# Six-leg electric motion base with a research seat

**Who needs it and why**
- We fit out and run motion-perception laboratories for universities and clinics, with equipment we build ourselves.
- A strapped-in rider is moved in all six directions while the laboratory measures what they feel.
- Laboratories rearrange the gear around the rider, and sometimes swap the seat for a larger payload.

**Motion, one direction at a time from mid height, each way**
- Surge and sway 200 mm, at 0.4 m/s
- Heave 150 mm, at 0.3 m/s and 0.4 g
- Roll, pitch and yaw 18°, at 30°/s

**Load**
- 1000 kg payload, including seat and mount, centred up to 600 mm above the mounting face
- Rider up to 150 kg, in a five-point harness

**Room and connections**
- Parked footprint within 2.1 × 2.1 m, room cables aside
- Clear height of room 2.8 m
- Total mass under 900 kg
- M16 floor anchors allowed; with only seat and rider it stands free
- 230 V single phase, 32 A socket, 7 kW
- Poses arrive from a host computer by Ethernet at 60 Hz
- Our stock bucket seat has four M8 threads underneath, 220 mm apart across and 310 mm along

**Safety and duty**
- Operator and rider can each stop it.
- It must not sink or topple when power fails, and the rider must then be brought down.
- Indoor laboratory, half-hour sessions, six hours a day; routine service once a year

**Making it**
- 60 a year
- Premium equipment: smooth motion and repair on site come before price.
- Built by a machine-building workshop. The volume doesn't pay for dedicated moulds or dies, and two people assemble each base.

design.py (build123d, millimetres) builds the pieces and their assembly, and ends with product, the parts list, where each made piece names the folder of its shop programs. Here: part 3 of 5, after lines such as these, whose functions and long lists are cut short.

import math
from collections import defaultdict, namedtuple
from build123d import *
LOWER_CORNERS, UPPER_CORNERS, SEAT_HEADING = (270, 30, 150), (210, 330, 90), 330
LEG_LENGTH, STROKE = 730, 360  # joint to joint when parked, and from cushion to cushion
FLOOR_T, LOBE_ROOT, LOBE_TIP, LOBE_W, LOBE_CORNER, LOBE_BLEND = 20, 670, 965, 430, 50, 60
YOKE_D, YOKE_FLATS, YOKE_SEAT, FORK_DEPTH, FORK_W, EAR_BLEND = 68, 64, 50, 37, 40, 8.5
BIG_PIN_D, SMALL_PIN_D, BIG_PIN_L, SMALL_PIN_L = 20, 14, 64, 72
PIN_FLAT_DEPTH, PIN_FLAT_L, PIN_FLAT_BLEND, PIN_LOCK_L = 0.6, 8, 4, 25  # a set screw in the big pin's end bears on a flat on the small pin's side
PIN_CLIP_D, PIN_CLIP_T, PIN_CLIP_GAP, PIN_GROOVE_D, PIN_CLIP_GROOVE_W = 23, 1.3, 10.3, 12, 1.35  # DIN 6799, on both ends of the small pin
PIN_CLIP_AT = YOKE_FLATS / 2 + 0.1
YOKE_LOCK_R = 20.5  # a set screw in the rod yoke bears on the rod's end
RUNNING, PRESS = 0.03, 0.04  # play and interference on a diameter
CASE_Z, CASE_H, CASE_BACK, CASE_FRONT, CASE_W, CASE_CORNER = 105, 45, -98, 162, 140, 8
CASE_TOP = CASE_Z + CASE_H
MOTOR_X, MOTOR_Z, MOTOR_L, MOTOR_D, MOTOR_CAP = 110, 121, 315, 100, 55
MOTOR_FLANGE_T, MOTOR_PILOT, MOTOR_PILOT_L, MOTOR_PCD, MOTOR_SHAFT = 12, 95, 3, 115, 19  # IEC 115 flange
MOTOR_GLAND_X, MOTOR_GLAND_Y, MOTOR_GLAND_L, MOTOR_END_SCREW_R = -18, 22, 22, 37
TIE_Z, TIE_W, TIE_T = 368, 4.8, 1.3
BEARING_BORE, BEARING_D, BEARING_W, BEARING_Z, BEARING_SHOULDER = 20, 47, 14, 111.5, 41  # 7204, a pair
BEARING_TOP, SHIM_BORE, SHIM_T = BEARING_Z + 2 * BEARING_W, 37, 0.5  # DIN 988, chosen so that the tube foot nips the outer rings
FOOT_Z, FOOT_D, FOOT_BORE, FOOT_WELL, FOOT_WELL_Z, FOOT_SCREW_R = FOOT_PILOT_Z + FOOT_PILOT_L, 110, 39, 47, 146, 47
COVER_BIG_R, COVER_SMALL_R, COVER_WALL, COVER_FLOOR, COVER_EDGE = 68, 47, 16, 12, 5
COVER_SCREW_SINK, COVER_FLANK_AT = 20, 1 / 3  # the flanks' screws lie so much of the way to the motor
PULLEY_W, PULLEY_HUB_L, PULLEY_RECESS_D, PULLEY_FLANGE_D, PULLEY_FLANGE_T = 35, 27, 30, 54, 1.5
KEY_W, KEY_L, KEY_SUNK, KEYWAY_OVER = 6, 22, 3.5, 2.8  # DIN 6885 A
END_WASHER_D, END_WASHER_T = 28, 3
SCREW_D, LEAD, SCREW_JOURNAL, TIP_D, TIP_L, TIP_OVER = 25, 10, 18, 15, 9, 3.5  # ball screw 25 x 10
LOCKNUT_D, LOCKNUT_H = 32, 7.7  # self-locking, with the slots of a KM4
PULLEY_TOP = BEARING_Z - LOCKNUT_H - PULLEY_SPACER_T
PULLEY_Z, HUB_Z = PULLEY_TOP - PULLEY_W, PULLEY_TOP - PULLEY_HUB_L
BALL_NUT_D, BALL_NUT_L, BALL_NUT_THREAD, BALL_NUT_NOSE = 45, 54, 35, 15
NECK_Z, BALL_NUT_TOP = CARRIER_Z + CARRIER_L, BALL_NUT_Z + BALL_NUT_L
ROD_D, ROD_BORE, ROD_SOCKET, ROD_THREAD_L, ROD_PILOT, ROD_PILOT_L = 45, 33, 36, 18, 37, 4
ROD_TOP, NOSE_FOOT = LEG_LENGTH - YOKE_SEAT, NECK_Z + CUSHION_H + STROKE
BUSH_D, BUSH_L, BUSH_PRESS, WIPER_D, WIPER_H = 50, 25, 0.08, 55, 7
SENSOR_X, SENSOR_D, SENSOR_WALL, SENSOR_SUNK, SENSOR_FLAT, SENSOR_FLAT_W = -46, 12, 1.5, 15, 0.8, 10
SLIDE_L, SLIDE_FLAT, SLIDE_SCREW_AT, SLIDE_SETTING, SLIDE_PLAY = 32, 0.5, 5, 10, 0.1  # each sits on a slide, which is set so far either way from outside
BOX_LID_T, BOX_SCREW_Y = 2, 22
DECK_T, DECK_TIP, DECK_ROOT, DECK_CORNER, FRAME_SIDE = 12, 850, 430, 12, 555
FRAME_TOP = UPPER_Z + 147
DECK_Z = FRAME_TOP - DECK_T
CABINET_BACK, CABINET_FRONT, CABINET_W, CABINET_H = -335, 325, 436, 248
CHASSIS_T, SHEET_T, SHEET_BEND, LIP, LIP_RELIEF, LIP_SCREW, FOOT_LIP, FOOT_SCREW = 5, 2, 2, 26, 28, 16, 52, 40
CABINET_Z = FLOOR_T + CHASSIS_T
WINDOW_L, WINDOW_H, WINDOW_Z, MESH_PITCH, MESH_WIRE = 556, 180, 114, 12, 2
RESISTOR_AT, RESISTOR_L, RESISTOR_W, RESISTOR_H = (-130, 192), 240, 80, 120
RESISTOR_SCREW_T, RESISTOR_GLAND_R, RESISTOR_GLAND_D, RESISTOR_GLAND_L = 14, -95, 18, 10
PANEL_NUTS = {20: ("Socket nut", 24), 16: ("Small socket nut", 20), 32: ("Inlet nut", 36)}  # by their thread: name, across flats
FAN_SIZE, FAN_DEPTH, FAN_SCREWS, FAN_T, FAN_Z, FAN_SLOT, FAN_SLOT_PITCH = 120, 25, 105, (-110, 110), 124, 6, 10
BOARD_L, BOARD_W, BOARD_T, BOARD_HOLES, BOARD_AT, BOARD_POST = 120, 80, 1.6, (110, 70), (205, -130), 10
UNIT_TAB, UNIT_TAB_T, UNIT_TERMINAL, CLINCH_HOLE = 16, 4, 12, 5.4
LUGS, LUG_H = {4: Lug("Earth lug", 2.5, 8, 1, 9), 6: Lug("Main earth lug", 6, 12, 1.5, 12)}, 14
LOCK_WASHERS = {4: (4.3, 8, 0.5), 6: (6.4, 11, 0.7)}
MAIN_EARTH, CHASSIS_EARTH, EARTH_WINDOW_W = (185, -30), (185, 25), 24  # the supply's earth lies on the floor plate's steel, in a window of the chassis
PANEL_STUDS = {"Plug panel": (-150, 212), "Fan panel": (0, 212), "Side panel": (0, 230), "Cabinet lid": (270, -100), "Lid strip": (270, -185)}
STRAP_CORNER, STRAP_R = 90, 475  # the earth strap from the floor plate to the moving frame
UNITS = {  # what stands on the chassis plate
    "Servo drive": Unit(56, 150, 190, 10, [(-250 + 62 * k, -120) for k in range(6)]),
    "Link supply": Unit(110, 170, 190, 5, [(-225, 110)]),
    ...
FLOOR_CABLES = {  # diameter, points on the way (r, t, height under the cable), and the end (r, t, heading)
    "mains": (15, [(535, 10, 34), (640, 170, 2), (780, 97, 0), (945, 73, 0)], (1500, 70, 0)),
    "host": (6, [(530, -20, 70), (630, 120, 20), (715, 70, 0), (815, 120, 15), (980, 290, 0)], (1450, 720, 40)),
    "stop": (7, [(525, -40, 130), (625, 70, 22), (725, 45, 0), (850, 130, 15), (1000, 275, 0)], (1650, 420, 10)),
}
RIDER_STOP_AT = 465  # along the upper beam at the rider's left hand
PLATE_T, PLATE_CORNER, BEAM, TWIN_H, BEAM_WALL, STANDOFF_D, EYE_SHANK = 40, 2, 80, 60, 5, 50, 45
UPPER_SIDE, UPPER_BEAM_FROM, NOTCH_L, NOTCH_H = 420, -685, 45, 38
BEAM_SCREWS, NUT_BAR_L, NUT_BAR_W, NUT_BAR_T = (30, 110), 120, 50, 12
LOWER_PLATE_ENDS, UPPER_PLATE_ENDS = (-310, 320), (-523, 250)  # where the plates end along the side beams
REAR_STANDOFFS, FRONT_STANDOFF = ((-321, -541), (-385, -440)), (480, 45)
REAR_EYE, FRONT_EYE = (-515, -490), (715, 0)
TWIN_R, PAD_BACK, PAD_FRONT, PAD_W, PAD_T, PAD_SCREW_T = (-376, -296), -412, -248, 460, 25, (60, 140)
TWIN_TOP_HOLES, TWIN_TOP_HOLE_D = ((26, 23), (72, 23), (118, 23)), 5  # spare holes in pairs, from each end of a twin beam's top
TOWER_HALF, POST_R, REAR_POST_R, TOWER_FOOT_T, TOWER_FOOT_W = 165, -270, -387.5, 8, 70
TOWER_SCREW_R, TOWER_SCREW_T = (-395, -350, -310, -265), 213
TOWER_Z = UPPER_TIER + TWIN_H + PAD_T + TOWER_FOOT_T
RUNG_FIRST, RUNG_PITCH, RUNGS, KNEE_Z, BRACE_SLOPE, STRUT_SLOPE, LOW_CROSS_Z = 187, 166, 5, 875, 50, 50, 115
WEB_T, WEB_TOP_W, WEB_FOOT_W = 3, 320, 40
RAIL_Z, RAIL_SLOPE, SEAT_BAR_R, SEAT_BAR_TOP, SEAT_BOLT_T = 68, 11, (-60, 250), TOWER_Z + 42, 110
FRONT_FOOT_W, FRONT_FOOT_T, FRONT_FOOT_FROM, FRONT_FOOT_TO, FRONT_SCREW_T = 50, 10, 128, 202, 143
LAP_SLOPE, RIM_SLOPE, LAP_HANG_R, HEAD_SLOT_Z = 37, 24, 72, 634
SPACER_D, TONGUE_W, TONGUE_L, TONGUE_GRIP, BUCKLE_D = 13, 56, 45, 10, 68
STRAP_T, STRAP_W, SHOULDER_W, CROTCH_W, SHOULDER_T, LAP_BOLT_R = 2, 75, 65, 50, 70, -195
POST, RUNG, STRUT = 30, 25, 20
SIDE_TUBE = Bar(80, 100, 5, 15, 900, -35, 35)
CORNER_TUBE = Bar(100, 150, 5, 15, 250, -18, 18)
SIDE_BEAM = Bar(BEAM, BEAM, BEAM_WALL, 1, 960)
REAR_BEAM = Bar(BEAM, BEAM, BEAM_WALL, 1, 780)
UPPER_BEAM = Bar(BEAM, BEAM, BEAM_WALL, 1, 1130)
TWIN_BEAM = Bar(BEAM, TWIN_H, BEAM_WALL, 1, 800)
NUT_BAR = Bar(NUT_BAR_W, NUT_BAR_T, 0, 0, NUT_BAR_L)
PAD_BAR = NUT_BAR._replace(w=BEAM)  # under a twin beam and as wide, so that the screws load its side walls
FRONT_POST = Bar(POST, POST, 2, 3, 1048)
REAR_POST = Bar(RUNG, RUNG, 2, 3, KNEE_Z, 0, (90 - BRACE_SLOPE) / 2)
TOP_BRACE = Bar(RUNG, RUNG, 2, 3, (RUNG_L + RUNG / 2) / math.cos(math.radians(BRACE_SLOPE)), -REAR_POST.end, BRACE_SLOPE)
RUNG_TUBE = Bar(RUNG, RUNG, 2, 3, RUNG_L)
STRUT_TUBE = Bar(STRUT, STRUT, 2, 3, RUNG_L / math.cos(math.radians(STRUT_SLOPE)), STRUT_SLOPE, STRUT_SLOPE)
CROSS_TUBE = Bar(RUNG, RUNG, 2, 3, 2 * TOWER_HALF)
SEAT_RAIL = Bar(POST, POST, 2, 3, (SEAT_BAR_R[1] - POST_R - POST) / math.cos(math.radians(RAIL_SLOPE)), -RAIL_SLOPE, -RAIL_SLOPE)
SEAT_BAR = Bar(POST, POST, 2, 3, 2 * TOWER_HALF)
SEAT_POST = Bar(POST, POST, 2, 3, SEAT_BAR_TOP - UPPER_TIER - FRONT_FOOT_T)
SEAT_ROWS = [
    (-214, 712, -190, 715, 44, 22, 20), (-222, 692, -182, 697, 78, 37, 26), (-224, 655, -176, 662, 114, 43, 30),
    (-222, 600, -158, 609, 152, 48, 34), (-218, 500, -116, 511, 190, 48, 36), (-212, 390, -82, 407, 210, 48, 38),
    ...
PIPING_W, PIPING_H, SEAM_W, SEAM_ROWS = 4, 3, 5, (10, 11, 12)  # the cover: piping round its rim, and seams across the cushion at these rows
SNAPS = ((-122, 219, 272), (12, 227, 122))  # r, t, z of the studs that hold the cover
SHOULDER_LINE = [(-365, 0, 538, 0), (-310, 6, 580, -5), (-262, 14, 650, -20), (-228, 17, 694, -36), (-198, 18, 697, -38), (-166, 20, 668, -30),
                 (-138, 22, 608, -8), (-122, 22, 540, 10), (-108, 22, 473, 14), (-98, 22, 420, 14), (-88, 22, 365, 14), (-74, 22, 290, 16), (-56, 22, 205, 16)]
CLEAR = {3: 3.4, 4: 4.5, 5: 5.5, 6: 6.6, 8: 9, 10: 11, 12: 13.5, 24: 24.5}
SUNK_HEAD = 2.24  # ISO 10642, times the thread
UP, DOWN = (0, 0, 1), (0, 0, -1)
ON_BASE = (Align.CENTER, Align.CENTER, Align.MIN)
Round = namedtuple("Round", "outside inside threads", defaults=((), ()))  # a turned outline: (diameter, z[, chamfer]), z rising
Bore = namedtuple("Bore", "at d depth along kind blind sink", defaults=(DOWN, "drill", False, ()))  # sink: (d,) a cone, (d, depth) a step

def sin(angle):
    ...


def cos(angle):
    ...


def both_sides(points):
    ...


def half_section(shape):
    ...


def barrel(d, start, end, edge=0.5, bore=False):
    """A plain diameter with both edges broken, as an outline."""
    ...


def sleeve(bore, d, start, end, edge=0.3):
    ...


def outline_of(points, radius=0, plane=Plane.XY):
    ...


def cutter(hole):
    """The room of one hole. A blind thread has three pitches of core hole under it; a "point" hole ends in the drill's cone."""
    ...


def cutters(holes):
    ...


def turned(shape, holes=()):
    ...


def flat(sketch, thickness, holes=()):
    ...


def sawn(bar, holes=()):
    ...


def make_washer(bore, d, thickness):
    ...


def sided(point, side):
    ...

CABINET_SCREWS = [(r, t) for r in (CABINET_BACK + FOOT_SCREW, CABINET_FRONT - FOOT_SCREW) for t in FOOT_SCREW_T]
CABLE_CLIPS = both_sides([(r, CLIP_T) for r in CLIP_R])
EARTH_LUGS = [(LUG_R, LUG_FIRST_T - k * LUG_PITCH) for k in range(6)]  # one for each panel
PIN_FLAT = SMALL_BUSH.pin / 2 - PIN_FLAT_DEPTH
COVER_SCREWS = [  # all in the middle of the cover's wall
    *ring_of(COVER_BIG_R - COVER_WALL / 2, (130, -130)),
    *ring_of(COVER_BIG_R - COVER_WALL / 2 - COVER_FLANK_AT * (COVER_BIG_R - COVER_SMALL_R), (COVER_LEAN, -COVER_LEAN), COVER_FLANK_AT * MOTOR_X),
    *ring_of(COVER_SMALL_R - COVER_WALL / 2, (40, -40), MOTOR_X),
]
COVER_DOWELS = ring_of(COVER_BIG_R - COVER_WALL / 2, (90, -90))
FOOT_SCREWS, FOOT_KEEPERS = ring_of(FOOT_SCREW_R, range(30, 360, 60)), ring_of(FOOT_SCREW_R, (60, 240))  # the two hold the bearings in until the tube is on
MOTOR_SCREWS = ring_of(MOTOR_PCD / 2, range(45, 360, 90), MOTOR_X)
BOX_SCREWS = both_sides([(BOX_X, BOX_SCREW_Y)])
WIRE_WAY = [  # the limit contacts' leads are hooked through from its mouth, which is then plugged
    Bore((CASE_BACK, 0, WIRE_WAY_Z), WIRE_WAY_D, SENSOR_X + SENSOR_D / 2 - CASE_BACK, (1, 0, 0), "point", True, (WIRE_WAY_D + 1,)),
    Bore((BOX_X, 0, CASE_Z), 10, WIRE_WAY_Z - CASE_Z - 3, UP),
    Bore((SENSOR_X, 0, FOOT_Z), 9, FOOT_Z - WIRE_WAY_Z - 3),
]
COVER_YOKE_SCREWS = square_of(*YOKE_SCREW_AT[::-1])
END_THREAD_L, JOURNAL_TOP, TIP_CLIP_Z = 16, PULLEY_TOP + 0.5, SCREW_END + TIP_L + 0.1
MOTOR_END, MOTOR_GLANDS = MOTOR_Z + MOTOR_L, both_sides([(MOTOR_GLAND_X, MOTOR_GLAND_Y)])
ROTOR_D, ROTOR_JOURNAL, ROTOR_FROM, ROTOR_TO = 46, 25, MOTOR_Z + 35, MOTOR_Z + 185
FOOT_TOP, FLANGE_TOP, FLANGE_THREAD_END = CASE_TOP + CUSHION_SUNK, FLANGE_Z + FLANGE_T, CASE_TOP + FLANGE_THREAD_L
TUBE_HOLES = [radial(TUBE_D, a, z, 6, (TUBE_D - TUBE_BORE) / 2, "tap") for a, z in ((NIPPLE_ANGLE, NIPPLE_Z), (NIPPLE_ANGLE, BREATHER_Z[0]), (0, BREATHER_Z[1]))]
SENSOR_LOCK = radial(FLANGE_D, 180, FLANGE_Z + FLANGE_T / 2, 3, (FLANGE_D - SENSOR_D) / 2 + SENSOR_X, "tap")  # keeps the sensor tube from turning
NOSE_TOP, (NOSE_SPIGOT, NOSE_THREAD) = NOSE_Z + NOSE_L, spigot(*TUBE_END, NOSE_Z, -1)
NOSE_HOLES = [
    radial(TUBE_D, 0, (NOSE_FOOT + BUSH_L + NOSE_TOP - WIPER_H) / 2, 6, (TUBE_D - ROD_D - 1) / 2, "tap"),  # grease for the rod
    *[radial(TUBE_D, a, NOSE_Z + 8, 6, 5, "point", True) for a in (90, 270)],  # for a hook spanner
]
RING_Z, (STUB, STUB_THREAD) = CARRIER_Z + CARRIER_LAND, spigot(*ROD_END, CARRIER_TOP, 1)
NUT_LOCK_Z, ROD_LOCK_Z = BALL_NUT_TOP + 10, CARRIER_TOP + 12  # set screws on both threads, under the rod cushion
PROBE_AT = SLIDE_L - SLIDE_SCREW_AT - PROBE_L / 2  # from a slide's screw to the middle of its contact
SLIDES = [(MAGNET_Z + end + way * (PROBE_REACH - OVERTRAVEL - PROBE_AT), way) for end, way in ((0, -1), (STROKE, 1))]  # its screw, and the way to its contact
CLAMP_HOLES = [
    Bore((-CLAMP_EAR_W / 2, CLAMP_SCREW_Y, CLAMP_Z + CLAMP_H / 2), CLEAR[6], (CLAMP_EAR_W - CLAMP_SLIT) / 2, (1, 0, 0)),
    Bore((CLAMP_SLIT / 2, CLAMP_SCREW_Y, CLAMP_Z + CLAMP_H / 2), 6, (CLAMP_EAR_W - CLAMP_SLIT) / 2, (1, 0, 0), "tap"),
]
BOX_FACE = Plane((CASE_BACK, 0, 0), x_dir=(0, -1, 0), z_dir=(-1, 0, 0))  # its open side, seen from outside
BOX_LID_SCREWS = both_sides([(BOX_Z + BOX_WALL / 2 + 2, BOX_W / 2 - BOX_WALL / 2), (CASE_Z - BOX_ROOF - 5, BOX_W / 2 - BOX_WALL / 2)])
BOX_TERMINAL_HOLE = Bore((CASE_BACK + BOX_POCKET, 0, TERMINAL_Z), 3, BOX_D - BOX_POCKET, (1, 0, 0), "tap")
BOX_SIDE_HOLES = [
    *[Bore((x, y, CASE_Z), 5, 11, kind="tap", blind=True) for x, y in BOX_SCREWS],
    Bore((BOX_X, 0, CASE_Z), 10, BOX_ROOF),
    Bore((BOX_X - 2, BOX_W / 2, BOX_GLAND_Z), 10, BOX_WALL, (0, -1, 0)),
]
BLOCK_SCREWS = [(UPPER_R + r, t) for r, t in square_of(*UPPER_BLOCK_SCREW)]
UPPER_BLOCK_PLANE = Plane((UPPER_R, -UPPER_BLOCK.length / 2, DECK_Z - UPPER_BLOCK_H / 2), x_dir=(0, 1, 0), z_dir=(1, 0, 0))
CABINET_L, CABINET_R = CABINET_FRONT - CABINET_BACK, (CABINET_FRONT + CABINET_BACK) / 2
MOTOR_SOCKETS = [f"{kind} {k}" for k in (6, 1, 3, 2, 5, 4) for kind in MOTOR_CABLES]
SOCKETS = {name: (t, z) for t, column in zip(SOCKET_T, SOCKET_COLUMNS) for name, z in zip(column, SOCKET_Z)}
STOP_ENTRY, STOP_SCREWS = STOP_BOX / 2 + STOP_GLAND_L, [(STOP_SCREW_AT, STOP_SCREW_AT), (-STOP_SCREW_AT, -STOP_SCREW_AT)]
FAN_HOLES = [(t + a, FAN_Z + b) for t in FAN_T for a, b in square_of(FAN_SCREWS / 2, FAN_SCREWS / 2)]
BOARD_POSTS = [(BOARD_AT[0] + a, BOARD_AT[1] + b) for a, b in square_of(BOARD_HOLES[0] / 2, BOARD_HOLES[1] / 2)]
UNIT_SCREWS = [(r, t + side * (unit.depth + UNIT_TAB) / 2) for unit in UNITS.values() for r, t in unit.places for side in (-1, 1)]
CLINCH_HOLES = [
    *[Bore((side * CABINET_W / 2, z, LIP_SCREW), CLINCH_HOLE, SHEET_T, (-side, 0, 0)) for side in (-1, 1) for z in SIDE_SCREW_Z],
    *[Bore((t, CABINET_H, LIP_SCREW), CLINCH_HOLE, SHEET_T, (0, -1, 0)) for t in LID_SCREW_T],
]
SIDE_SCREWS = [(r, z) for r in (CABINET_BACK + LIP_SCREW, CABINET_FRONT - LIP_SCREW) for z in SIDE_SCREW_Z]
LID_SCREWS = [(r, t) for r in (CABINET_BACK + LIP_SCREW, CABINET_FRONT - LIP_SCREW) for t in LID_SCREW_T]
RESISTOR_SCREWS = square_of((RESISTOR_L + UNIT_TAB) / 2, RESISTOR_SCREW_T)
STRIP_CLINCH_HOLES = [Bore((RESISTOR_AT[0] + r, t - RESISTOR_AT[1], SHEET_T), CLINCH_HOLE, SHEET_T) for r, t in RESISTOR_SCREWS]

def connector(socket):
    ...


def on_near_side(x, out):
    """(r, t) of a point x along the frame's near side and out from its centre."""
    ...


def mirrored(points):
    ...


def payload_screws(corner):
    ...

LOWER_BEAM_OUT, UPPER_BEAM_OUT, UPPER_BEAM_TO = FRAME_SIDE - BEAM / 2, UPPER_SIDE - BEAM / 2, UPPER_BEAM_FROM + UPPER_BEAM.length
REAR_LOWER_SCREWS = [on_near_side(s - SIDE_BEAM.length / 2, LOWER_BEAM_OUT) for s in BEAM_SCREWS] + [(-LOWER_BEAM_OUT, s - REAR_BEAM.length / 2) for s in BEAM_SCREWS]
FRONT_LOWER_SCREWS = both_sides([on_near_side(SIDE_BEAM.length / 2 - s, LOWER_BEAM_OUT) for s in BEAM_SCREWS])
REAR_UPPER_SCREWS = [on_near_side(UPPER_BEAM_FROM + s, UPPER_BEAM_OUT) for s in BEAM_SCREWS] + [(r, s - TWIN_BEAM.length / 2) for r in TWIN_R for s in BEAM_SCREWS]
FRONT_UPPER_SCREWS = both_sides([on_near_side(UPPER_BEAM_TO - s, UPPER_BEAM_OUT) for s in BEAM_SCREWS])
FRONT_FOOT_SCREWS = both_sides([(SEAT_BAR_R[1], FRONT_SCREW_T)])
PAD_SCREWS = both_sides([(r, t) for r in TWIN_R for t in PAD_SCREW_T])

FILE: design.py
TOWER_SCREWS = both_sides([(r, TOWER_SCREW_T) for r in TOWER_SCREW_R])
PLATE_SINK, PAD_SINK = 14, 11
EYES = {"Right": REAR_EYE, "Left": (REAR_EYE[0], -REAR_EYE[1]), "Front": FRONT_EYE}

REAR_PLATE = [(-FRAME_SIDE, -240), (-FRAME_SIDE, -520), (-345, -716), on_near_side(-SIDE_BEAM.length / 2, FRAME_SIDE),
              on_near_side(LOWER_PLATE_ENDS[0], FRAME_SIDE), on_near_side(LOWER_PLATE_ENDS[0], 290), (-355, -240)]
FRONT_HALF = [on_near_side(LOWER_PLATE_ENDS[1], 300), on_near_side(LOWER_PLATE_ENDS[1], FRAME_SIDE), on_near_side(545, FRAME_SIDE)]
FRONT_PLATE = FRONT_HALF + mirrored(FRONT_HALF)[::-1]
UPPER_REAR_PLATE = [on_near_side(UPPER_BEAM_FROM, UPPER_SIDE - BEAM), on_near_side(UPPER_BEAM_FROM, UPPER_SIDE), on_near_side(UPPER_PLATE_ENDS[0], UPPER_SIDE), (-243, -255), (-423, -255)]
UPPER_FRONT_HALF = [(220, -205), on_near_side(UPPER_PLATE_ENDS[1], UPPER_SIDE), on_near_side(UPPER_BEAM_TO, UPPER_SIDE)]
UPPER_FRONT_PLATE = UPPER_FRONT_HALF + mirrored(UPPER_FRONT_HALF)[::-1]
TOWER_PAD = [(PAD_BACK, -PAD_W / 2), (PAD_FRONT, -PAD_W / 2), (PAD_FRONT, PAD_W / 2), (PAD_BACK, PAD_W / 2)]


def lower_plate_holes(payload, standoffs, eye, beams):
    return [
        *[Bore((r, t, PLATE_T), CLEAR[12], PLATE_T, sink=(20, PLATE_SINK)) for r, t in payload],
        *[Bore((r, t, PLATE_T), 12, 24, kind="tap", blind=True) for r, t in standoffs],
        Bore((*eye, PLATE_T), 16, PLATE_T, kind="tap"),
        *[Bore((r, t, 0), CLEAR[10], PLATE_T, UP, sink=(18, PLATE_SINK)) for r, t in beams],
    ]


def plain_holes(thickness, *sets):
    return [Bore((r, t, thickness), CLEAR[d], thickness) for d, points in sets for r, t in points]


RIGHT_PLATE_HOLES = lower_plate_holes(payload_screws(SEAT_HEADING - 120), REAR_STANDOFFS, REAR_EYE, REAR_LOWER_SCREWS)
LEFT_PLATE_HOLES = [hole._replace(at=tuple(sided(Vector(hole.at), -1))) for hole in RIGHT_PLATE_HOLES]
FRONT_PLATE_HOLES = lower_plate_holes(payload_screws(SEAT_HEADING), both_sides([FRONT_STANDOFF]), FRONT_EYE, FRONT_LOWER_SCREWS)
UPPER_REAR_HOLES = plain_holes(PLATE_T, (10, REAR_UPPER_SCREWS), (12, REAR_STANDOFFS))
UPPER_FRONT_HOLES = plain_holes(PLATE_T, (10, FRONT_UPPER_SCREWS), (12, both_sides([FRONT_STANDOFF])), (8, FRONT_FOOT_SCREWS))
TOWER_PAD_HOLES = [Bore((r, t, PAD_T), CLEAR[10], PAD_T, sink=(18, PAD_SINK)) for r, t in PAD_SCREWS] + [Bore((r, t, PAD_T), 8, PAD_T, kind="tap") for r, t in TOWER_SCREWS]
STANDOFF = sleeve(CLEAR[12], STANDOFF_D, 0, BEAM, 1)


def make_right_corner_plate():
    return flat(outline_of(REAR_PLATE, PLATE_CORNER), PLATE_T, RIGHT_PLATE_HOLES)


def make_left_corner_plate():
    with BuildPart() as plate:
        add(make_right_corner_plate())
        mirror(about=Plane.XZ, mode=Mode.REPLACE)
    return plate.part


def make_front_corner_plate():
    return flat(outline_of(FRONT_PLATE, PLATE_CORNER), PLATE_T, FRONT_PLATE_HOLES)


def make_upper_rear_plate():
    return flat(outline_of(UPPER_REAR_PLATE, PLATE_CORNER), PLATE_T, UPPER_REAR_HOLES)


def make_upper_front_plate():
    return flat(outline_of(UPPER_FRONT_PLATE, PLATE_CORNER), PLATE_T, UPPER_FRONT_HOLES)


def make_tower_pad():
    return flat(outline_of(TOWER_PAD, PLATE_CORNER), PAD_T, TOWER_PAD_HOLES)


def make_standoff():
    return turned(STANDOFF)


def beam_screws(bar):
    return [(x, 0, -bar.h / 2) for s in BEAM_SCREWS for x in (s, bar.length - s)]


def keeper_screws(bar):
    return [(x, 0, -bar.h / 2) for x in (NUT_BAR_AT, bar.length - NUT_BAR_AT)]


def beam_holes(bar):
    return [*[Bore(at, CLEAR[10], bar.wall, UP) for at in beam_screws(bar)], *[Bore(at, CLEAR[5], bar.wall, UP, sink=(SUNK_HEAD * 5,)) for at in keeper_screws(bar)]]


NUT_BAR_AT, NUT_BAR_INSET = sum(BEAM_SCREWS) / 2, (NUT_BAR_L - BEAM_SCREWS[1] + BEAM_SCREWS[0]) / 2
TWIN_HOLES = [
    *beam_holes(TWIN_BEAM),
    *[Bore((TWIN_BEAM.length / 2 + side * t, 0, TWIN_H / 2), CLEAR[10], TWIN_H) for t in PAD_SCREW_T for side in (-1, 1)],
    *[Bore((x, y, TWIN_H / 2), TWIN_TOP_HOLE_D, BEAM_WALL) for s, y in both_sides(TWIN_TOP_HOLES) for x in (s, TWIN_BEAM.length - s)],
]
# Both upper beams are drilled alike, so either can take the rider's stop button
UPPER_BEAM_HOLES = beam_holes(UPPER_BEAM) + [Bore((RIDER_STOP_AT - y, x, BEAM / 2), 4, BEAM_WALL, kind="tap") for x, y in STOP_SCREWS]
PAD_BAR_HOLES = [Bore((x, 0, NUT_BAR_T / 2), 10, NUT_BAR_T, kind="tap") for x in (NUT_BAR_INSET, NUT_BAR_L - NUT_BAR_INSET)]
NUT_BAR_HOLES = [*PAD_BAR_HOLES, Bore((NUT_BAR_L / 2, 0, NUT_BAR_T / 2), 5, NUT_BAR_T, kind="tap")]


def make_side_beam():
    return sawn(SIDE_BEAM, beam_holes(SIDE_BEAM))


def make_rear_beam():
    return sawn(REAR_BEAM, beam_holes(REAR_BEAM))


def make_upper_beam():
    with BuildPart() as beam:
        add(sawn(UPPER_BEAM, UPPER_BEAM_HOLES))
        with Locations((UPPER_BEAM.length, 0, BEAM / 2)):
            Box(2 * NOTCH_L, 2 * BEAM, 2 * NOTCH_H, mode=Mode.SUBTRACT)
    return beam.part


def make_twin_beam():
    return sawn(TWIN_BEAM, TWIN_HOLES)


def make_nut_bar():
    return sawn(NUT_BAR, NUT_BAR_HOLES)


def make_pad_bar():
    return sawn(PAD_BAR, PAD_BAR_HOLES)


def make_eye_bolt():
    with BuildPart() as bolt:
        revolve(half_section(Round([(13, -EYE_SHANK), (16, 1.5 - EYE_SHANK), (16, 0), (35, 0), (35, 5), (22, 12)])), Axis.Z)
        with Locations(Plane((0, 0, 31), z_dir=(0, 1, 0))):
            Torus(24.5, 7)
    return bolt.part


# ================================================================ Tower and seat carrier


def through_tube(bar, x, entry):
    """For an M8 screw: a spacer goes in through one wall and stands on the other, so that the tube isn't crushed."""
    half = Vector(entry) * (bar.h / 2)
    return [Bore(tuple(Vector(x, 0, 0) - half), CLEAR[8], bar.wall, entry), Bore(tuple(Vector(x, 0, 0) + half), SPACER_D + 0.5, bar.wall, tuple(-Vector(entry)))]


HARNESS_BAR_HOLES = [hole for side in (-1, 1) for hole in through_tube(CROSS_TUBE, TOWER_HALF + side * SHOULDER_T, UP)]
SEAT_BAR_HOLES = [hole for side in (-1, 1) for hole in through_tube(SEAT_BAR, TOWER_HALF + side * SEAT_BOLT_T, DOWN)] + through_tube(SEAT_BAR, TOWER_HALF, (0, -1, 0))
LAP_BOLT_ALONG = (LAP_BOLT_R - POST_R - POST / 2) / cos(RAIL_SLOPE)
LAP_BOLT_Z = TOWER_Z + RAIL_Z - LAP_BOLT_ALONG * sin(RAIL_SLOPE)
SEAT_RAIL_HOLES = through_tube(SEAT_RAIL, LAP_BOLT_ALONG, DOWN)
RUNG_Z = [TOWER_Z + RUNG_FIRST + k * RUNG_PITCH for k in range(RUNGS)]
WEB_H = RUNG_Z[2] - RUNG_Z[0] - RUNG
FRONT_FOOT_HOLES = [Bore((0, FRONT_SCREW_T, FRONT_FOOT_T), 8, FRONT_FOOT_T, kind="tap")]


def make_front_post():
    return sawn(FRONT_POST)


def make_rear_post():
    return sawn(REAR_POST)


def make_top_brace():
    return sawn(TOP_BRACE)


def make_rung():
    return sawn(RUNG_TUBE)


def make_strut():
    return sawn(STRUT_TUBE)


def make_cross_tube():
    return sawn(CROSS_TUBE)


def make_harness_bar():
    return sawn(CROSS_TUBE, HARNESS_BAR_HOLES)


def make_seat_rail():
    return sawn(SEAT_RAIL, SEAT_RAIL_HOLES)


def make_seat_bar():
    return sawn(SEAT_BAR, SEAT_BAR_HOLES)


def make_seat_post():
    return sawn(SEAT_POST)


def make_tower_web():
    return flat(outline_of([(-WEB_FOOT_W / 2, 0), (WEB_FOOT_W / 2, 0), (WEB_TOP_W / 2, WEB_H), (-WEB_TOP_W / 2, WEB_H)], 2), WEB_T)


def make_tower_foot():
    corners = [(PAD_BACK, PAD_W / 2 - TOWER_FOOT_W), (PAD_FRONT, PAD_W / 2 - TOWER_FOOT_W), (PAD_FRONT, PAD_W / 2), (PAD_BACK, PAD_W / 2)]
    return flat(outline_of(corners, 3), TOWER_FOOT_T, plain_holes(TOWER_FOOT_T, (8, [(r, TOWER_SCREW_T) for r in TOWER_SCREW_R])))


def front_foot_outline():
    half = FRONT_FOOT_W / 2
    return outline_of([(-half, FRONT_FOOT_FROM), (half, FRONT_FOOT_FROM), (half, FRONT_FOOT_TO), (-half, FRONT_FOOT_TO)], 5)


def make_front_foot():
    return flat(front_foot_outline(), FRONT_FOOT_T, FRONT_FOOT_HOLES)


def make_spacer(bar):
    return make_washer(8.4, SPACER_D, bar.h - bar.wall)


def make_tube_plug():
    inner = POST - 2 * FRONT_POST.wall + PRESS
    with BuildPart() as plug:
        with BuildSketch():
            RectangleRounded(POST, POST, FRONT_POST.r)
        extrude(amount=3)
        with BuildSketch():
            RectangleRounded(inner, inner, FRONT_POST.r - FRONT_POST.wall)
            Rectangle(inner - 4, inner - 4, mode=Mode.SUBTRACT)
        extrude(amount=-12)
    return plug.part


# ================================================================ Seat and harness: r, t, and z from the seat bars


def strap(plane, points, radius, width, way=None, play=0.0):
    """Webbing along a line of points, with half the given width on each side of the plane."""
    with BuildPart() as band:
        with BuildSketch(plane):
            with BuildLine():
                FilletPolyline(points, radius=radius)
                offset(amount=STRAP_T / 2 + play, side=Side.BOTH)
            make_face()
        extrude(amount=width / 2 + play, dir=way, both=True)
    return band.part


LAP_BOLT = Vector(LAP_BOLT_R, 0, round(LAP_BOLT_Z - SEAT_BAR_TOP, 2))
LAP_PLANE = Plane(LAP_BOLT, x_dir=(cos(LAP_SLOPE), 0, sin(LAP_SLOPE)), z_dir=(-sin(LAP_SLOPE), 0, cos(LAP_SLOPE)))
RAIL_FACE, LAP_OUT, LAP_IN = TOWER_HALF + POST + STRAP_T / 2, 236, 176
CROTCH_R = SEAT_BAR_R[1] - POST / 2 - STRAP_T / 2
LAP_END_Z, CROTCH_FALL, CROTCH_END = -75, (376, 50), (384, -70)
HARNESS_Z, HARNESS_R = RUNG_Z[2] - SEAT_BAR_TOP, REAR_POST_R - RUNG / 2 - STRAP_T / 2


def lap_parts(play=0.0):
    """From the rail, in through the seat's side, and back out over its rim."""
    anchor = strap(LAP_PLANE, [(-16, -RAIL_FACE), (22, -RAIL_FACE), (48, -LAP_OUT + 6), (120, -LAP_OUT), (214, -LAP_OUT), (214, -LAP_IN), (300, -LAP_IN)], 8, STRAP_W, play=play)
    over = [(-LAP_IN, 135), (-LAP_IN, 178), (-198, 194), (-222, 194), (-LAP_OUT, 176), (-LAP_OUT, LAP_END_Z)]
    return [anchor, strap(Plane.YZ.offset(LAP_HANG_R), over, 12, STRAP_W / cos(RIM_SLOPE), (cos(RIM_SLOPE), 0, -sin(RIM_SLOPE)), play)]


def crotch_part(play=0.0):
    line = [(CROTCH_R, -POST + 1), (CROTCH_R, 143), (280, 139), (334, 123), (363, 102), CROTCH_FALL, CROTCH_END]
    return strap(Plane.XZ, line, 12, CROTCH_W, play=play)


def make_right_lap_belt():
    with BuildPart() as belt:
        add(lap_parts())
        add(cutter(Bore(tuple(LAP_BOLT - Vector(0, RAIL_FACE + STRAP_T, 0)), CLEAR[8], 2 * STRAP_T, (0, 1, 0))), mode=Mode.SUBTRACT)
    return belt.part


def make_left_lap_belt():
    with BuildPart() as belt:
        add(make_right_lap_belt())
        mirror(about=Plane.XZ, mode=Mode.REPLACE)
    return belt.part


def shoulder_planes():
    """The webbing's sections: x across it, z along it."""
    points = [Vector(r, SHOULDER_T + t, z) for r, t, z, _ in SHOULDER_LINE]
    ways = [Vector(1, 0, 0), *[(c - b).normalized() + (b - a).normalized() for a, b, c in zip(points, points[1:], points[2:])], points[-1] - points[-2]]
    levels = [Plane(at, x_dir=Vector(0, 1, 0) - way * (way.Y / way.dot(way)), z_dir=way) for at, way in zip(points, ways)]
    return [Plane(level.location * Rot(0, 0, twist)) for level, (*_, twist) in zip(levels, SHOULDER_LINE)]


def make_left_shoulder_strap():
    r, _, z, _ = SHOULDER_LINE[0]
    with BuildPart() as belt:
        add(strap(Plane.XZ.offset(-SHOULDER_T), [(HARNESS_R, HARNESS_Z - 160), (HARNESS_R, z), (r, z)], 14, SHOULDER_W))
        for plane in shoulder_planes():
            with BuildSketch(plane):
                Rectangle(SHOULDER_W, STRAP_T)
        loft(ruled=True)
        add(cutter(Bore((HARNESS_R - STRAP_T, SHOULDER_T, HARNESS_Z), CLEAR[8], 2 * STRAP_T, (1, 0, 0))), mode=Mode.SUBTRACT)
    return belt.part


def make_right_shoulder_strap():
    with BuildPart() as belt:
        add(make_left_shoulder_strap())
        mirror(about=Plane.XZ, mode=Mode.REPLACE)
    return belt.part


def make_snap():
    return turned(Round([(4 + PRESS, -10), (4 + PRESS, 0), (13, 0), (13, 2), (9, 4)]))


def make_crotch_strap():
    with BuildPart() as belt:
        add(crotch_part())
        add(cutter(Bore((CROTCH_R - STRAP_T, 0, -POST / 2), CLEAR[8], 2 * STRAP_T, (1, 0, 0))), mode=Mode.SUBTRACT)
    return belt.part


def adjuster(width):
    """A slide round the webbing, which runs along x."""
    with BuildPart() as slide:
        with BuildSketch():
            RectangleRounded(36, width + 14, 5)
            Rectangle(22, width + 1, mode=Mode.SUBTRACT)
            Rectangle(5, width + 1)
        extrude(amount=STRAP_T / 2 + 2, both=True)
        Box(40, width + 0.4, STRAP_T + 0.1, mode=Mode.SUBTRACT)
    return slide.part


def make_lap_adjuster():
    return adjuster(STRAP_W)


def make_shoulder_adjuster():
    return adjuster(SHOULDER_W)


def make_tongue():
    half = [(-TONGUE_GRIP, -TONGUE_W / 2), (6, -TONGUE_W / 2), (20, -12), (TONGUE_L, -12)]
    with BuildPart() as tongue:
        extrude(outline_of(half + mirrored(half)[::-1], 4), STRAP_T, both=True)
        with Locations((TONGUE_L - 11, 0, 0)):
            Hole(5)
        Box(TONGUE_GRIP, TONGUE_W, STRAP_T, align=(Align.MAX, Align.CENTER, Align.CENTER), mode=Mode.SUBTRACT)
    return tongue.part


def make_buckle():
    """A rotary buckle: it is fast to one tongue, and takes the other four."""
    with BuildPart() as buckle:
        add(make_tongue())
        with Locations((TONGUE_L, 0, 0)):
            add(turned(Round([*barrel(BUCKLE_D, -8, 8, 2), (BUCKLE_D - 14, 8), *barrel(BUCKLE_D - 14, 8, 18, 3)[2:]])))
    return buckle.part

def seat_section(row):
    """Half a section: from the middle of the shell, up its side, over the rim, and down the padding."""
    back_r, back_z, rim_r, rim_z, half, pad, wall = row
    back, way = Vector(back_r, 0, back_z), Vector(rim_r - back_r, 0, rim_z - back_z)
    high, inner = way.length, half - wall
    deep, heel = high - pad, min(high / 2, 60)
    shell = [(0, 0), (0.4 * half, 0), (0.74 * half, 0.06 * heel), (0.93 * half, 0.45 * heel), (0.99 * half, 0.5 * high), (half - 0.08 * wall, high - 0.5 * min(wall, heel))]
    padding = [(inner - 0.1 * wall, pad + 0.78 * deep), (0.92 * inner, pad + 0.36 * deep), (0.74 * inner, pad + 0.06 * deep), (0.38 * inner, pad), (0, pad)]
    return [back + way.normalized() * u + Vector(0, t, 0) for t, u in [*shell, (half - 0.55 * wall, high), *padding]]


def smooth(points, steps):
    """Control points of a smooth run of cubics through the points; steps: the weight of each span."""
    rates = [(b - a) / step for a, b, step in zip(points, points[1:], steps)]
    ways = [rates[0], *[(p * n + q * m) / (m + n) for p, q, m, n in zip(rates, rates[1:], steps, steps[1:])], rates[-1]]
    spans = [(a + p * (step / 3), b - q * (step / 3), b) for a, b, p, q, step in zip(points, points[1:], ways, ways[1:], steps)]
    return [points[0], *[point for span in spans for point in span]]


SEAT_BOLTS = both_sides([(r, SEAT_BOLT_T) for r in SEAT_BAR_R])


def piped(section, k=15):
    """The section with a bead at its k-th control point, on the outside of the rim."""
    along = (section[k + 1] - section[k - 1]).normalized()
    out = (Vector(0, 1, 0) - along * along.Y).normalized() * PIPING_H
    start, end = (section[k] + along * (side * PIPING_W / 2) for side in (-1, 1))
    return [*section[:k], start, start + out, end + out, end, *section[k + 1:]]


def seat_sections():
    return [piped(smooth(seat_section(row), (8, 7, 5, 4, 4, 2, 2, 4, 4, 6, 7))) for row in SEAT_ROWS]


def cushion_seam(section):
    half = section[-7:]
    points = half + [sided(point, -1) for point in half[-2::-1]]
    curve = Wire([Edge.make_bezier(*points[i:i + 4]) for i in range(0, len(points) - 1, 3)])
    path = Edge.make_spline([curve @ (k / 40) for k in range(41)])
    with BuildPart() as seam:
        with BuildSketch(Plane(path @ 0, z_dir=path % 0)):
            Circle(SEAM_W / 2)
        sweep(path=path)
    return seam.part


def seat_body(sections):
    """A skin through the sections, its mirror image, and a face at each end."""
    steps = [math.dist(a[:5], b[:5]) for a, b in zip(SEAT_ROWS, SEAT_ROWS[1:])]
    net = [smooth(run, steps) for run in zip(*sections)]
    skin = [Face.make_bezier_surface([run[j:j + 4] for run in net[i:i + 4]]) for i in range(0, len(net) - 1, 3) for j in range(0, len(net[0]) - 1, 3)]
    rims = [[Edge.make_bezier(*section[i:i + 4]) for i in range(0, len(section) - 1, 3)] for section in (sections[0], sections[-1])]
    ends = [Face(Wire(rim + [edge.mirror(Plane.XZ) for edge in rim])) for rim in rims]
    return Solid(Shell(skin + [patch.mirror(Plane.XZ) for patch in skin] + ends)).fix()


def make_seat():
    sections = seat_sections()
    with BuildPart() as seat:
        add(seat_body(sections))
        add([cushion_seam(sections[row]) for row in SEAM_ROWS], mode=Mode.SUBTRACT)
        with Locations(*SEAT_BOLTS):
            Cylinder(POST / 2, 55, align=ON_BASE)
        add(cutters([Bore((r, t, 0), 8, 20, UP, "tap", True) for r, t in SEAT_BOLTS]), mode=Mode.SUBTRACT)
        with BuildSketch(Plane.YZ.offset(-260)):
            with Locations((0, HEAD_SLOT_Z)):
                SlotOverall(64, 26)
        extrude(amount=140, mode=Mode.SUBTRACT)
        add(cutters([Bore((r, side * (t + 10), z), 4, 22, (0, -side, 0), blind=True, sink=(14, 10)) for r, t, z in SNAPS for side in (-1, 1)]), mode=Mode.SUBTRACT)
        for band in lap_parts(3):
            add([band, band.mirror(Plane.XZ)], mode=Mode.SUBTRACT)
        add(crotch_part(1.5), mode=Mode.SUBTRACT)
    return seat.part


# ================================================================ Where each copy lies, in the order of assembly

PLACES, BODIES, JOINS, FASTENERS = defaultdict(list), defaultdict(list), [], {}
JOINTS, LOOPS, COUPLES, DRIVES, STOPS, CABLES = [], [], [], [], [], []
X, Y, Z = Vector(1, 0, 0), Vector(0, 1, 0), Vector(UP)
SEAT_FRAME = Rot(0, 0, SEAT_HEADING)


def facing(at, z_dir, x_dir=None):
    return Plane(at, x_dir=x_dir, z_dir=z_dir).location


def numbers(vector):
    return [round(v, 6) + 0.0 for v in vector]


class Stage:
    """A run of assembly steps, in one frame and on one body."""

    def __init__(self, frame, body, steps=None):
        self.frame, self.body, self.steps = frame, body, [] if steps is None else steps

    def point(self, at):
        return (self.frame * Pos(at)).position

    def way(self, along):
        return self.point(along) - self.frame.position

    def within(self, frame=Pos(), body=None):
        return Stage(self.frame * frame, body or self.body, self.steps)

    def aside(self, frame=Pos(), body=None):
        return Stage(self.frame * frame, body or self.body)

    def copy(self, name, place=Pos(), body=None):
        PLACES[name].append(self.frame * place)
        BODIES[body or self.body].append(copy := f"{name}-{len(PLACES[name])}")
        return copy

    def step(self, copies, way=None, travel=0, **more):
        self.steps.append({"put": list(copies), **({"from": numbers(self.way(way)), "travel": travel} if way else {}), **more})

    def put(self, name, place=Pos(), way=None, travel=0, body=None, join=None, to=(), **more):
        copy = self.copy(name, place, body)
        self.step([copy], way, travel, **more)
        JOINS.extend([copy, other, join] for other in ([to] if isinstance(to, str) else to))
        return copy

    def put_all(self, name, places, way, travel):
        copies = [self.copy(name, place) for place in places]
        self.step(copies, way, travel)
        return copies

    def take(self, name, group, way, travel):
        self.steps.append({"group": name, "steps": group.steps})
        self.step([f"@{name}"], way, travel)

    def screws(self, standard, d, length, points, out):
        name = {"ISO4762": "Cap screw", "ISO7380": "Button screw", "ISO10642": "Countersunk screw", "ISO4017": "Hexagon bolt", "ISO4026": "Set screw"}[standard] + f" M{d}x{length}"
        FASTENERS[name] = (standard, d, length)
        return self.put_all(name, [facing(p, out) for p in points], out, length + (6 if standard == "ISO4026" else 2))


def at_height(points, z):
    return [(x, y, z) for x, y in points]


def fit_yoke(stage, name):
    """A yoke that lies in the stage's frame, with a bush pressed into each ear from inside the fork."""
    yoke_copy, size = stage.put(name), "Big" if name in ("Base yoke", "Frame yoke") else "Small"
    for side in (-1, 1):
        path = [numbers(stage.way(move)) for move in (X * (-14 * side), Z * 40)]
        stage.put(f"{size} pin bush", facing(X * (side * FORK_W / 2), X * side), join="press", to=yoke_copy, path=path)
    return yoke_copy


def fit_cross(stage, small_pin, body, free):
    """Block and big pin, into a yoke that lies in the stage's frame. The pin's thread opens toward free; gives that way."""
    end = X * math.copysign(1, stage.way(X).dot(free))
    place = Plane((0, 0, 0), x_dir=end, z_dir=end.cross(small_pin)).location
    block = stage.put("Cross block", place, Z, 45, body)
    stage.put("Big pin", place * Rot(0, 90, 0), end, 70, body, "press", block)
    return stage.way(end)


def pin_joint(stage, centre, out, lock, open_side):
    """The small pin slides through yoke, block and big pin. A clip on each end keeps it in, and a set screw from turning."""
    stage.put("Small pin", facing(centre, out, lock), out, SMALL_PIN_L + 5)
    for end in (out, -out):
        stage.put("Pin clip", facing(centre + end * PIN_CLIP_AT, end, -open_side), open_side, PIN_CLIP_D)
    stage.screws("ISO4026", 8, PIN_LOCK_L, [centre + lock * (PIN_FLAT + PIN_LOCK_L)], lock)


def fit_lug(stage, d, length):
    """An earth lug, screwed to bare metal at the stage's origin under a lock washer. Gives its wire's end."""
    lug = LUGS[d]
    stage.put(lug.name, way=Z, travel=10)
    stage.put(f"Lock washer M{d}", Pos(0, 0, lug.t), Z, 15)
    stage.screws("ISO7380" if d < 6 else "ISO4762", d, length, [Z * (lug.t + LOCK_WASHERS[d][2])], Z)
    return stage.point((lug.reach, 0, LUG_H))


def fit_stud(stage, panel, inward=1):
    """An earth stud in a panel that lies in the stage's frame, with its lug and nut."""
    stud, lug = stage.within(facing((*PANEL_STUDS[panel.rsplit("-")[0]], SHEET_T * (inward < 0)), Z * inward, X)), LUGS[4]
    stud.put("Earth stud", way=-Z, travel=15, join="press", to=panel)
    stud.put(lug.name, Pos(0, 0, SHEET_T), Z, 12)
    stud.put("Lock nut M4", Pos(0, 0, SHEET_T + lug.t), Z, 12)
    return stud.point((lug.reach, 0, SHEET_T + LUG_H)), stud.way(Z)


def fit_end_panel(stage, name):
    panel = stage.put(name)
    for hole in CLINCH_HOLES:
        inward = Vector(hole.along)
        stage.put("Clinch nut", facing(Vector(hole.at) + inward * SHEET_T, inward), inward, 5, join="press", to=panel)
    return fit_stud(stage, panel)


def outward(k):
    """The side of leg k, along its y, that faces away from the cabinet."""
    return -LEGS[k - 1][1]


def build_leg(k, frame, level):
    """One actuator, from its belt case outward. level: the rod yoke's pin."""
    leg, rod, screw, motor = (f"{part} {k}" for part in ("leg", "rod", "screw", "motor"))
    stage, at_motor, parts = Stage(frame, leg), Pos(MOTOR_X, 0, 0), {}
    case = stage.put("Belt case")
    for z in (BEARING_Z, BEARING_Z + BEARING_W):
        stage.step([stage.copy("Thrust bearing outer ring", Pos(0, 0, z)), stage.copy("Thrust bearing inner ring", Pos(0, 0, z), screw)], Z, 45)
    stage.put("Bearing shim", Pos(0, 0, BEARING_TOP), Z, 15)
    foot = stage.put("Tube foot", way=Z, travel=20)
    stage.screws("ISO10642", 6, 20, at_height(FOOT_KEEPERS, CASE_TOP), Z)
    low_cushion = stage.put("Foot cushion", Pos(0, 0, CASE_TOP), Z, 15, join="press", to=foot)
    parts["ball screw"] = [stage.copy("Ball screw", body=screw), stage.copy("Ball nut", body=rod)]
    stage.step(parts["ball screw"], Z, 115)
    stage.put("Locknut", Pos(0, 0, BEARING_Z - LOCKNUT_H), -Z, 45, screw)
    stage.put("Pulley spacer", Pos(0, 0, PULLEY_TOP), -Z, 35, screw)
    stage.put("Key", Pos(SCREW_JOURNAL / 2 - KEY_SUNK, 0, 0), X, 12, screw)
    big = stage.put("Screw pulley", way=-Z, travel=35, body=screw)
    stage.put("End washer", Pos(0, 0, HUB_Z - END_WASHER_T), -Z, 15, screw)
    stage.within(body=screw).screws("ISO4762", 6, 16, [(0, 0, HUB_Z - END_WASHER_T)], -Z)

    parts["motor"] = [stage.copy("Motor stator", at_motor), stage.copy("Motor rotor", at_motor, motor)]
    stage.step(parts["motor"], Z, 95)
    stage.screws("ISO4762", 8, 25, at_height(MOTOR_SCREWS, MOTOR_Z + MOTOR_FLANGE_T), Z)
    shaft, flange_z = stage.within(at_motor, motor), PULLEY_Z - PULLEY_FLANGE_T
    shaft.put("Pulley flange", Pos(0, 0, PULLEY_TOP), -Z, 40)
    shaft.put("Key", Pos(MOTOR_SHAFT / 2 - KEY_SUNK, 0, 0), X, 12)
    small = shaft.put("Motor pulley", way=-Z, travel=40)
    belt = stage.put("Toothed belt", way=-Z, travel=40)
    shaft.put("Pulley flange", Pos(0, 0, flange_z), -Z, 10)
    shaft.put("End washer", Pos(0, 0, flange_z - END_WASHER_T), -Z, 10)
    shaft.screws("ISO4762", 6, 16, [(0, 0, flange_z - END_WASHER_T)], -Z)
    JOINS.extend([dowel, case, "press"] for dowel in stage.put_all("Dowel 6x16", [Pos(x, y, CASE_Z - 8) for x, y in COVER_DOWELS], -Z, 12))

    piston = stage.aside(body=rod)
    carrier = piston.put("Nut carrier")
    piston.put("Magnet ring", Pos(0, 0, RING_Z), Z, 75)
    piston.put("Guide ring", way=Z, travel=65, join="snap", to=carrier)
    stage.take(f"piston {k}", piston, Z, 460)
    stage.within(body=rod).screws("ISO4026", 4, 4, [(BALL_NUT_THREAD / 2 + 4, 0, NUT_LOCK_Z)], X)
    stage.put("Tip bush", way=Z, travel=25, body=screw)
    stage.put("Pin clip", Pos(0, 0, TIP_CLIP_Z), -X, PIN_CLIP_D, screw)

    cover = stage.aside()
    fit_yoke(cover.within(facing((0, 0, 0), -Z, Y)), "Foot yoke")
    cover.put("Belt cover", way=Z, travel=10)
    cover.screws("ISO10642", 8, 25, at_height(COVER_YOKE_SCREWS, YOKE_SEAT + COVER_FLOOR), Z)
    stage.take(f"cover {k}", cover, -Z, 60)
    stage.screws("ISO4762", 6, 45, at_height(COVER_SCREWS, YOKE_SEAT + COVER_SCREW_SINK), -Z)

    rod_copy = stage.put("Rod", way=Z, travel=420, body=rod)
    stage.within(body=rod).screws("ISO4026", 4, 4, [(ROD_SOCKET / 2 + 4, 0, ROD_LOCK_Z)], X)
    high_cushion = stage.put("Rod cushion", Pos(0, 0, NECK_Z), Z, 465, rod, "press", (rod_copy, carrier))
    cylinder = stage.aside()
    tube = cylinder.put("Outer tube")
    cylinder.put("Tube flange", way=-Z, travel=20)
    stage.take(f"tube {k}", cylinder, Z, 540)  # the tube is turned in its flange until its nipple lies as drawn; the six screws then lock it
    stage.screws("ISO4762", 6, 40, at_height(FOOT_SCREWS, FLANGE_TOP), Z)
    nose = stage.aside()
    nose_copy = nose.put("Nose")
    nose.put("Rod bush", way=-Z, travel=45, join="press", to=nose_copy)
    nose.put("Rod wiper", Pos(0, 0, NOSE_TOP - WIPER_H), Z, 12, join="press", to=nose_copy)
    stage.take(f"nose {k}", nose, Z, 90)
    sensor = stage.aside(Pos(SENSOR_X, 0, 0))
    sensor.put("Sensor tube", Pos(0, 0, FOOT_Z))
    for end, (z, way) in zip(("lower", "upper"), SLIDES):
        contact = sensor.aside(facing((-SLIDE_PLAY / 2, 0, z), Z * way, X))
        slide = contact.put("Probe slide")
        contact.put("Limit probe", Pos(SLIDE_FLAT, 0, PROBE_AT), X, 10, join="glue", to=slide)
        sensor.take(f"{end} contact {k}", contact, Z * way, 80)
        sensor.screws("ISO7380", 3, 5, [(SENSOR_FLAT - SENSOR_D / 2, 0, z)], -X)
    stage.take(f"sensor {k}", sensor, Z, 560)
    stage.screws("ISO4026", 3, 6, [SENSOR_LOCK.at], -X)
    stage.put("Blanking plug", facing(WIRE_WAY[0].at, -X), -X, 10, join="press", to=case)
    stage.put("Sensor clamp", way=Z, travel=115, join="clamp", to=tube)
    stage.screws("ISO4762", 6, 20, [CLAMP_HOLES[0].at], -X)
    head = stage.aside(facing((0, 0, LEG_LENGTH), Z, level), rod)
    fit_yoke(head, "Rod yoke")
    stage.take(f"head {k}", head, Z, 30)
    stage.within(facing((0, 0, ROD_TOP), Z, level), rod).screws("ISO4026", 5, 12, [(0, YOKE_LOCK_R, 12)], Z)
    for name, hole in zip(("Grease nipple", "Breather", "Breather", "Grease nipple"), TUBE_HOLES + NOSE_HOLES):
        stage.put(name, facing(hole.at, -Vector(hole.along)), -Vector(hole.along), 10)

    box = stage.put("Switch box", way=-X, travel=35)
    stage.screws("ISO4762", 5, 45, at_height(BOX_SCREWS, CASE_TOP - 10), Z)
    stage.put("Terminal strip", facing(BOX_TERMINAL_HOLE.at, -X, Y), -X, 30)
    stage.screws("ISO4762", 3, 10, [Vector(BOX_TERMINAL_HOLE.at) - X * 4], -X)
    stage.put("Grommet", facing(BOX_SIDE_HOLES[-1].at, Y), Y, 15, join="press", to=box)
    stage.put("Box lid", BOX_FACE.location, -X, 10)
    stage.screws("ISO7380", 3, 8, [(CASE_BACK - BOX_LID_T, y, z) for z, y in BOX_LID_SCREWS], -X)
    for x, y in MOTOR_GLANDS:
        stage.put("Cable sleeve", Pos(MOTOR_X + x, y, MOTOR_END + MOTOR_GLAND_L), Z, 10, join="glue", to=parts["motor"][0])
    stage.put("Cable tie", facing((MOTOR_X, 0, TIE_Z), Z * outward(k), X), join="tie", to=parts["motor"][0], in_place="tied")

    axis, origin = numbers(stage.way(Z)), numbers(stage.point((0, 0, 0)))
    JOINTS.extend([
        # the rod could turn without end; in the machine the other legs keep it within 34 degrees
        {"name": f"stroke {k}", "type": "turn-slide", "on": leg, "moves": rod, "at": origin, "axis": axis, "range": {"slide": [0, STROKE], "turn": [-45, 45]}},
        {"name": f"screw {k}", "type": "hinge", "on": leg, "moves": screw, "at": numbers(stage.point((0, 0, BEARING_Z + BEARING_W))), "axis": axis},
        {"name": f"motor {k}", "type": "hinge", "on": leg, "moves": motor, "at": numbers(stage.point((MOTOR_X, 0, ROTOR_FROM))), "axis": axis},
    ])
    slide = f"stroke {k}.slide"
    COUPLES.extend([
        # the rod's twist also moves the nut, by less than 1 mm, which the computer allows for
        {"follows": f"screw {k}", "drive": slide, "ratio": -360 / LEAD, "between": parts["ball screw"], "unit": True},
        {"follows": f"motor {k}", "drive": f"screw {k}", "between": [small, big], "belt": belt},
    ])
    DRIVES.append({"joint": slide, "by": parts["motor"], "rated": round(MOTOR_RATED * THRUST_PER_NM), "peak": round(MOTOR_PEAK * THRUST_PER_NM), "speed": MOTOR_RPM / 60 * TRAVEL_PER_TURN, "brake": True})
    STOPS.extend([{"joint": slide, "at": 0, "between": [carrier, low_cushion]}, {"joint": slide, "at": STROKE, "between": [high_cushion, nose_copy]}])
    return stage


def build_cabinet(base):
    cabinet = base.aside(SEAT_FRAME)
    cabinet.put("Chassis plate", Pos(0, 0, FLOOR_T))
    for name, unit in UNITS.items():
        cabinet.put_all(name, [Pos(r, t, CABINET_Z) for r, t in unit.places], Z, 30)
    cabinet.screws("ISO4762", 4, 8, at_height(UNIT_SCREWS, CABINET_Z + UNIT_TAB_T), Z)
    lugs = [fit_lug(cabinet.within(Pos(r, t, CABINET_Z)), 4, 6) for r, t in EARTH_LUGS]
    cabinet.put_all("Board post", [Pos(r, t, CABINET_Z) for r, t in BOARD_POSTS], Z, 10)
    cabinet.put("Interface board", Pos(*BOARD_AT, CABINET_Z + BOARD_POST), Z, 20)
    cabinet.screws("ISO7380", 3, 8, at_height(BOARD_POSTS, CABINET_Z + BOARD_POST + BOARD_T), Z)
    base.take("chassis", cabinet, Z, 50)
    main_lugs = [fit_lug(base.within(SEAT_FRAME * Pos(*at, z)), 6, length) for at, z, length in ((MAIN_EARTH, FLOOR_T, 12), (CHASSIS_EARTH, CABINET_Z, 20))]

    front = base.aside(SEAT_FRAME * facing((CABINET_FRONT, 0, CABINET_Z), -X, -Y))
    studs = [fit_end_panel(front, "Plug panel")]
    front.step([front.copy(connector(name).socket, facing((-t, z, 0), -Z)) for name, (t, z) in SOCKETS.items()], -Z, 30)
    front.step([front.copy(PANEL_NUTS[connector(name).panel][0], Pos(-t, z, SHEET_T)) for name, (t, z) in SOCKETS.items()], Z, 25)
    rear = base.aside(SEAT_FRAME * facing((CABINET_BACK, 0, CABINET_Z), X, Y))
    studs.append(fit_end_panel(rear, "Fan panel"))
    rear.put_all("Fan", [Pos(t, FAN_Z, SHEET_T) for t in FAN_T], Z, 30)
    rear.screws("ISO7380", 4, 12, at_height(FAN_HOLES, 0), -Z)
    base.take("front panel", front, Z, 270)
    base.take("rear panel", rear, Z, 270)

    closing = base.within(SEAT_FRAME)
    closing.screws("ISO4762", 6, 20, at_height(CABINET_SCREWS, CABINET_Z + SHEET_T), Z)
    for side in (-1, 1):
        wall = closing.aside(facing((CABINET_R, side * CABINET_W / 2, CABINET_Z), Y * side, X * -side))
        panel = wall.put("Side panel")
        wall.put("Window mesh", facing((0, WINDOW_Z, 0), -Z, X), -Z, 10, join="weld", to=panel)
        studs.append(fit_stud(wall, panel, -1))
        closing.take(f"side panel {side + 1}", wall, Y * side, 20)
        closing.screws("ISO7380", 4, 8, [(r, side * (CABINET_W / 2 + SHEET_T), CABINET_Z + z) for r, z in SIDE_SCREWS], Y * side)
    lid_z = CABINET_Z + CABINET_H + SHEET_T
    strip, lid = (closing.aside(facing((0, 0, lid_z), -Z, X)) for _ in range(2))
    panel = strip.put("Lid strip")
    for hole in STRIP_CLINCH_HOLES:
        strip.put("Clinch nut", Pos(hole.at), Z, 5, join="press", to=panel)
    studs += [fit_stud(strip, panel), fit_stud(lid, lid.put("Cabinet lid"))]
    closing.take("lid strip", strip, Z, 30)
    resistor = closing.within(Pos(*RESISTOR_AT, lid_z))
    resistor.put("Braking resistor", way=Z, travel=20)
    resistor.screws("ISO4762", 4, 8, at_height(RESISTOR_SCREWS, SHEET_T), Z)
    closing.take("lid", lid, Z, 30)
    closing.screws("ISO7380", 4, 8, at_height(LID_SCREWS, lid_z), Z)
    plugs = [closing.copy(connector(name).plug, facing(socket_place(name, CABINET_FRONT), X)) for name in (*MOTOR_SOCKETS, *FLOOR_CABLES, "rider")]
    closing.step(plugs, X, 20)
    sleeves = closing.put_all("Cable sleeve", [facing(plug_end(name), X) for name in MOTOR_SOCKETS], X, 10)
    JOINS.extend([sleeve_copy, plug, "glue"] for sleeve_copy, plug in zip(sleeves, plugs))
    closing.put_all("Cable clip", [Pos(r, t, FLOOR_T) * Rot(0, 0, 180 * (t > 0)) for r, t in CABLE_CLIPS], Z, 20)
    closing.screws("ISO4762", 6, 16, at_height(CABLE_CLIPS, FLOOR_T + 2), Z)
    wire_cabinet(closing, main_lugs, resistor.point((RESISTOR_GLAND_R, 0, -RESISTOR_GLAND_L)))
    wire_panels(base, lugs, studs)


def cap_tube(stage, tube, name, bar, place):
    for x, mitre, out in ((0, bar.start, -1), (bar.length, bar.end, 1)):
        normal = Vector(cos(mitre), -sin(mitre), 0) * out
        local = stage.within(place)
        local.put(name, facing(Vector(x, 0, 0), normal, Z.cross(normal)), normal, 20, join="weld", to=tube)


def build_moving_frame():
    """Welded of three deck plates and six capped tubes; the joint blocks are screwed under it."""
    frame, decks = Stage(Pos(), "platform"), []
    for n, angle in enumerate(UPPER_CORNERS):
        corner = frame.aside(Rot(0, 0, angle))
        place = Plane((DECK_TIP - CORNER_TUBE.h / 2, -CORNER_TUBE.length / 2, DECK_Z - CORNER_TUBE.w / 2), x_dir=Y, z_dir=X).location
        tube = corner.put("Corner tube", place)
        cap_tube(corner, tube, "Corner cap", CORNER_TUBE, place)
        decks.append(corner.put("Deck plate", Pos(0, 0, DECK_Z), Z, 20, join="weld", to=tube))
        frame.take(f"corner {n + 1}", corner, Z, 130)
    for n, angle in enumerate(UPPER_CORNERS):
        side = frame.aside(Rot(0, 0, angle + 60))
        place = Plane((FRAME_SIDE - SIDE_TUBE.h / 2, -SIDE_TUBE.length / 2, DECK_Z - SIDE_TUBE.w / 2), x_dir=Y, z_dir=X).location
        tube = side.put("Side tube", place)
        cap_tube(side, tube, "Side cap", SIDE_TUBE, place)
        frame.take(f"side {n + 1}", side, -Z, 120)
        JOINS.extend([tube, decks[m % 3], "weld"] for m in (n, n + 1))
    fit_lug(frame.within(Rot(0, 0, STRAP_CORNER) * facing((STRAP_R, 0, DECK_Z), -Z, X)), 6, 12)
    for angle in UPPER_CORNERS:
        corner = frame.within(Rot(0, 0, angle))
        corner.put("Upper block", UPPER_BLOCK_PLANE.location, -Z, 120)
        corner.screws("ISO10642", 12, 30, at_height(BLOCK_SCREWS, FRAME_TOP), Z)
    return frame
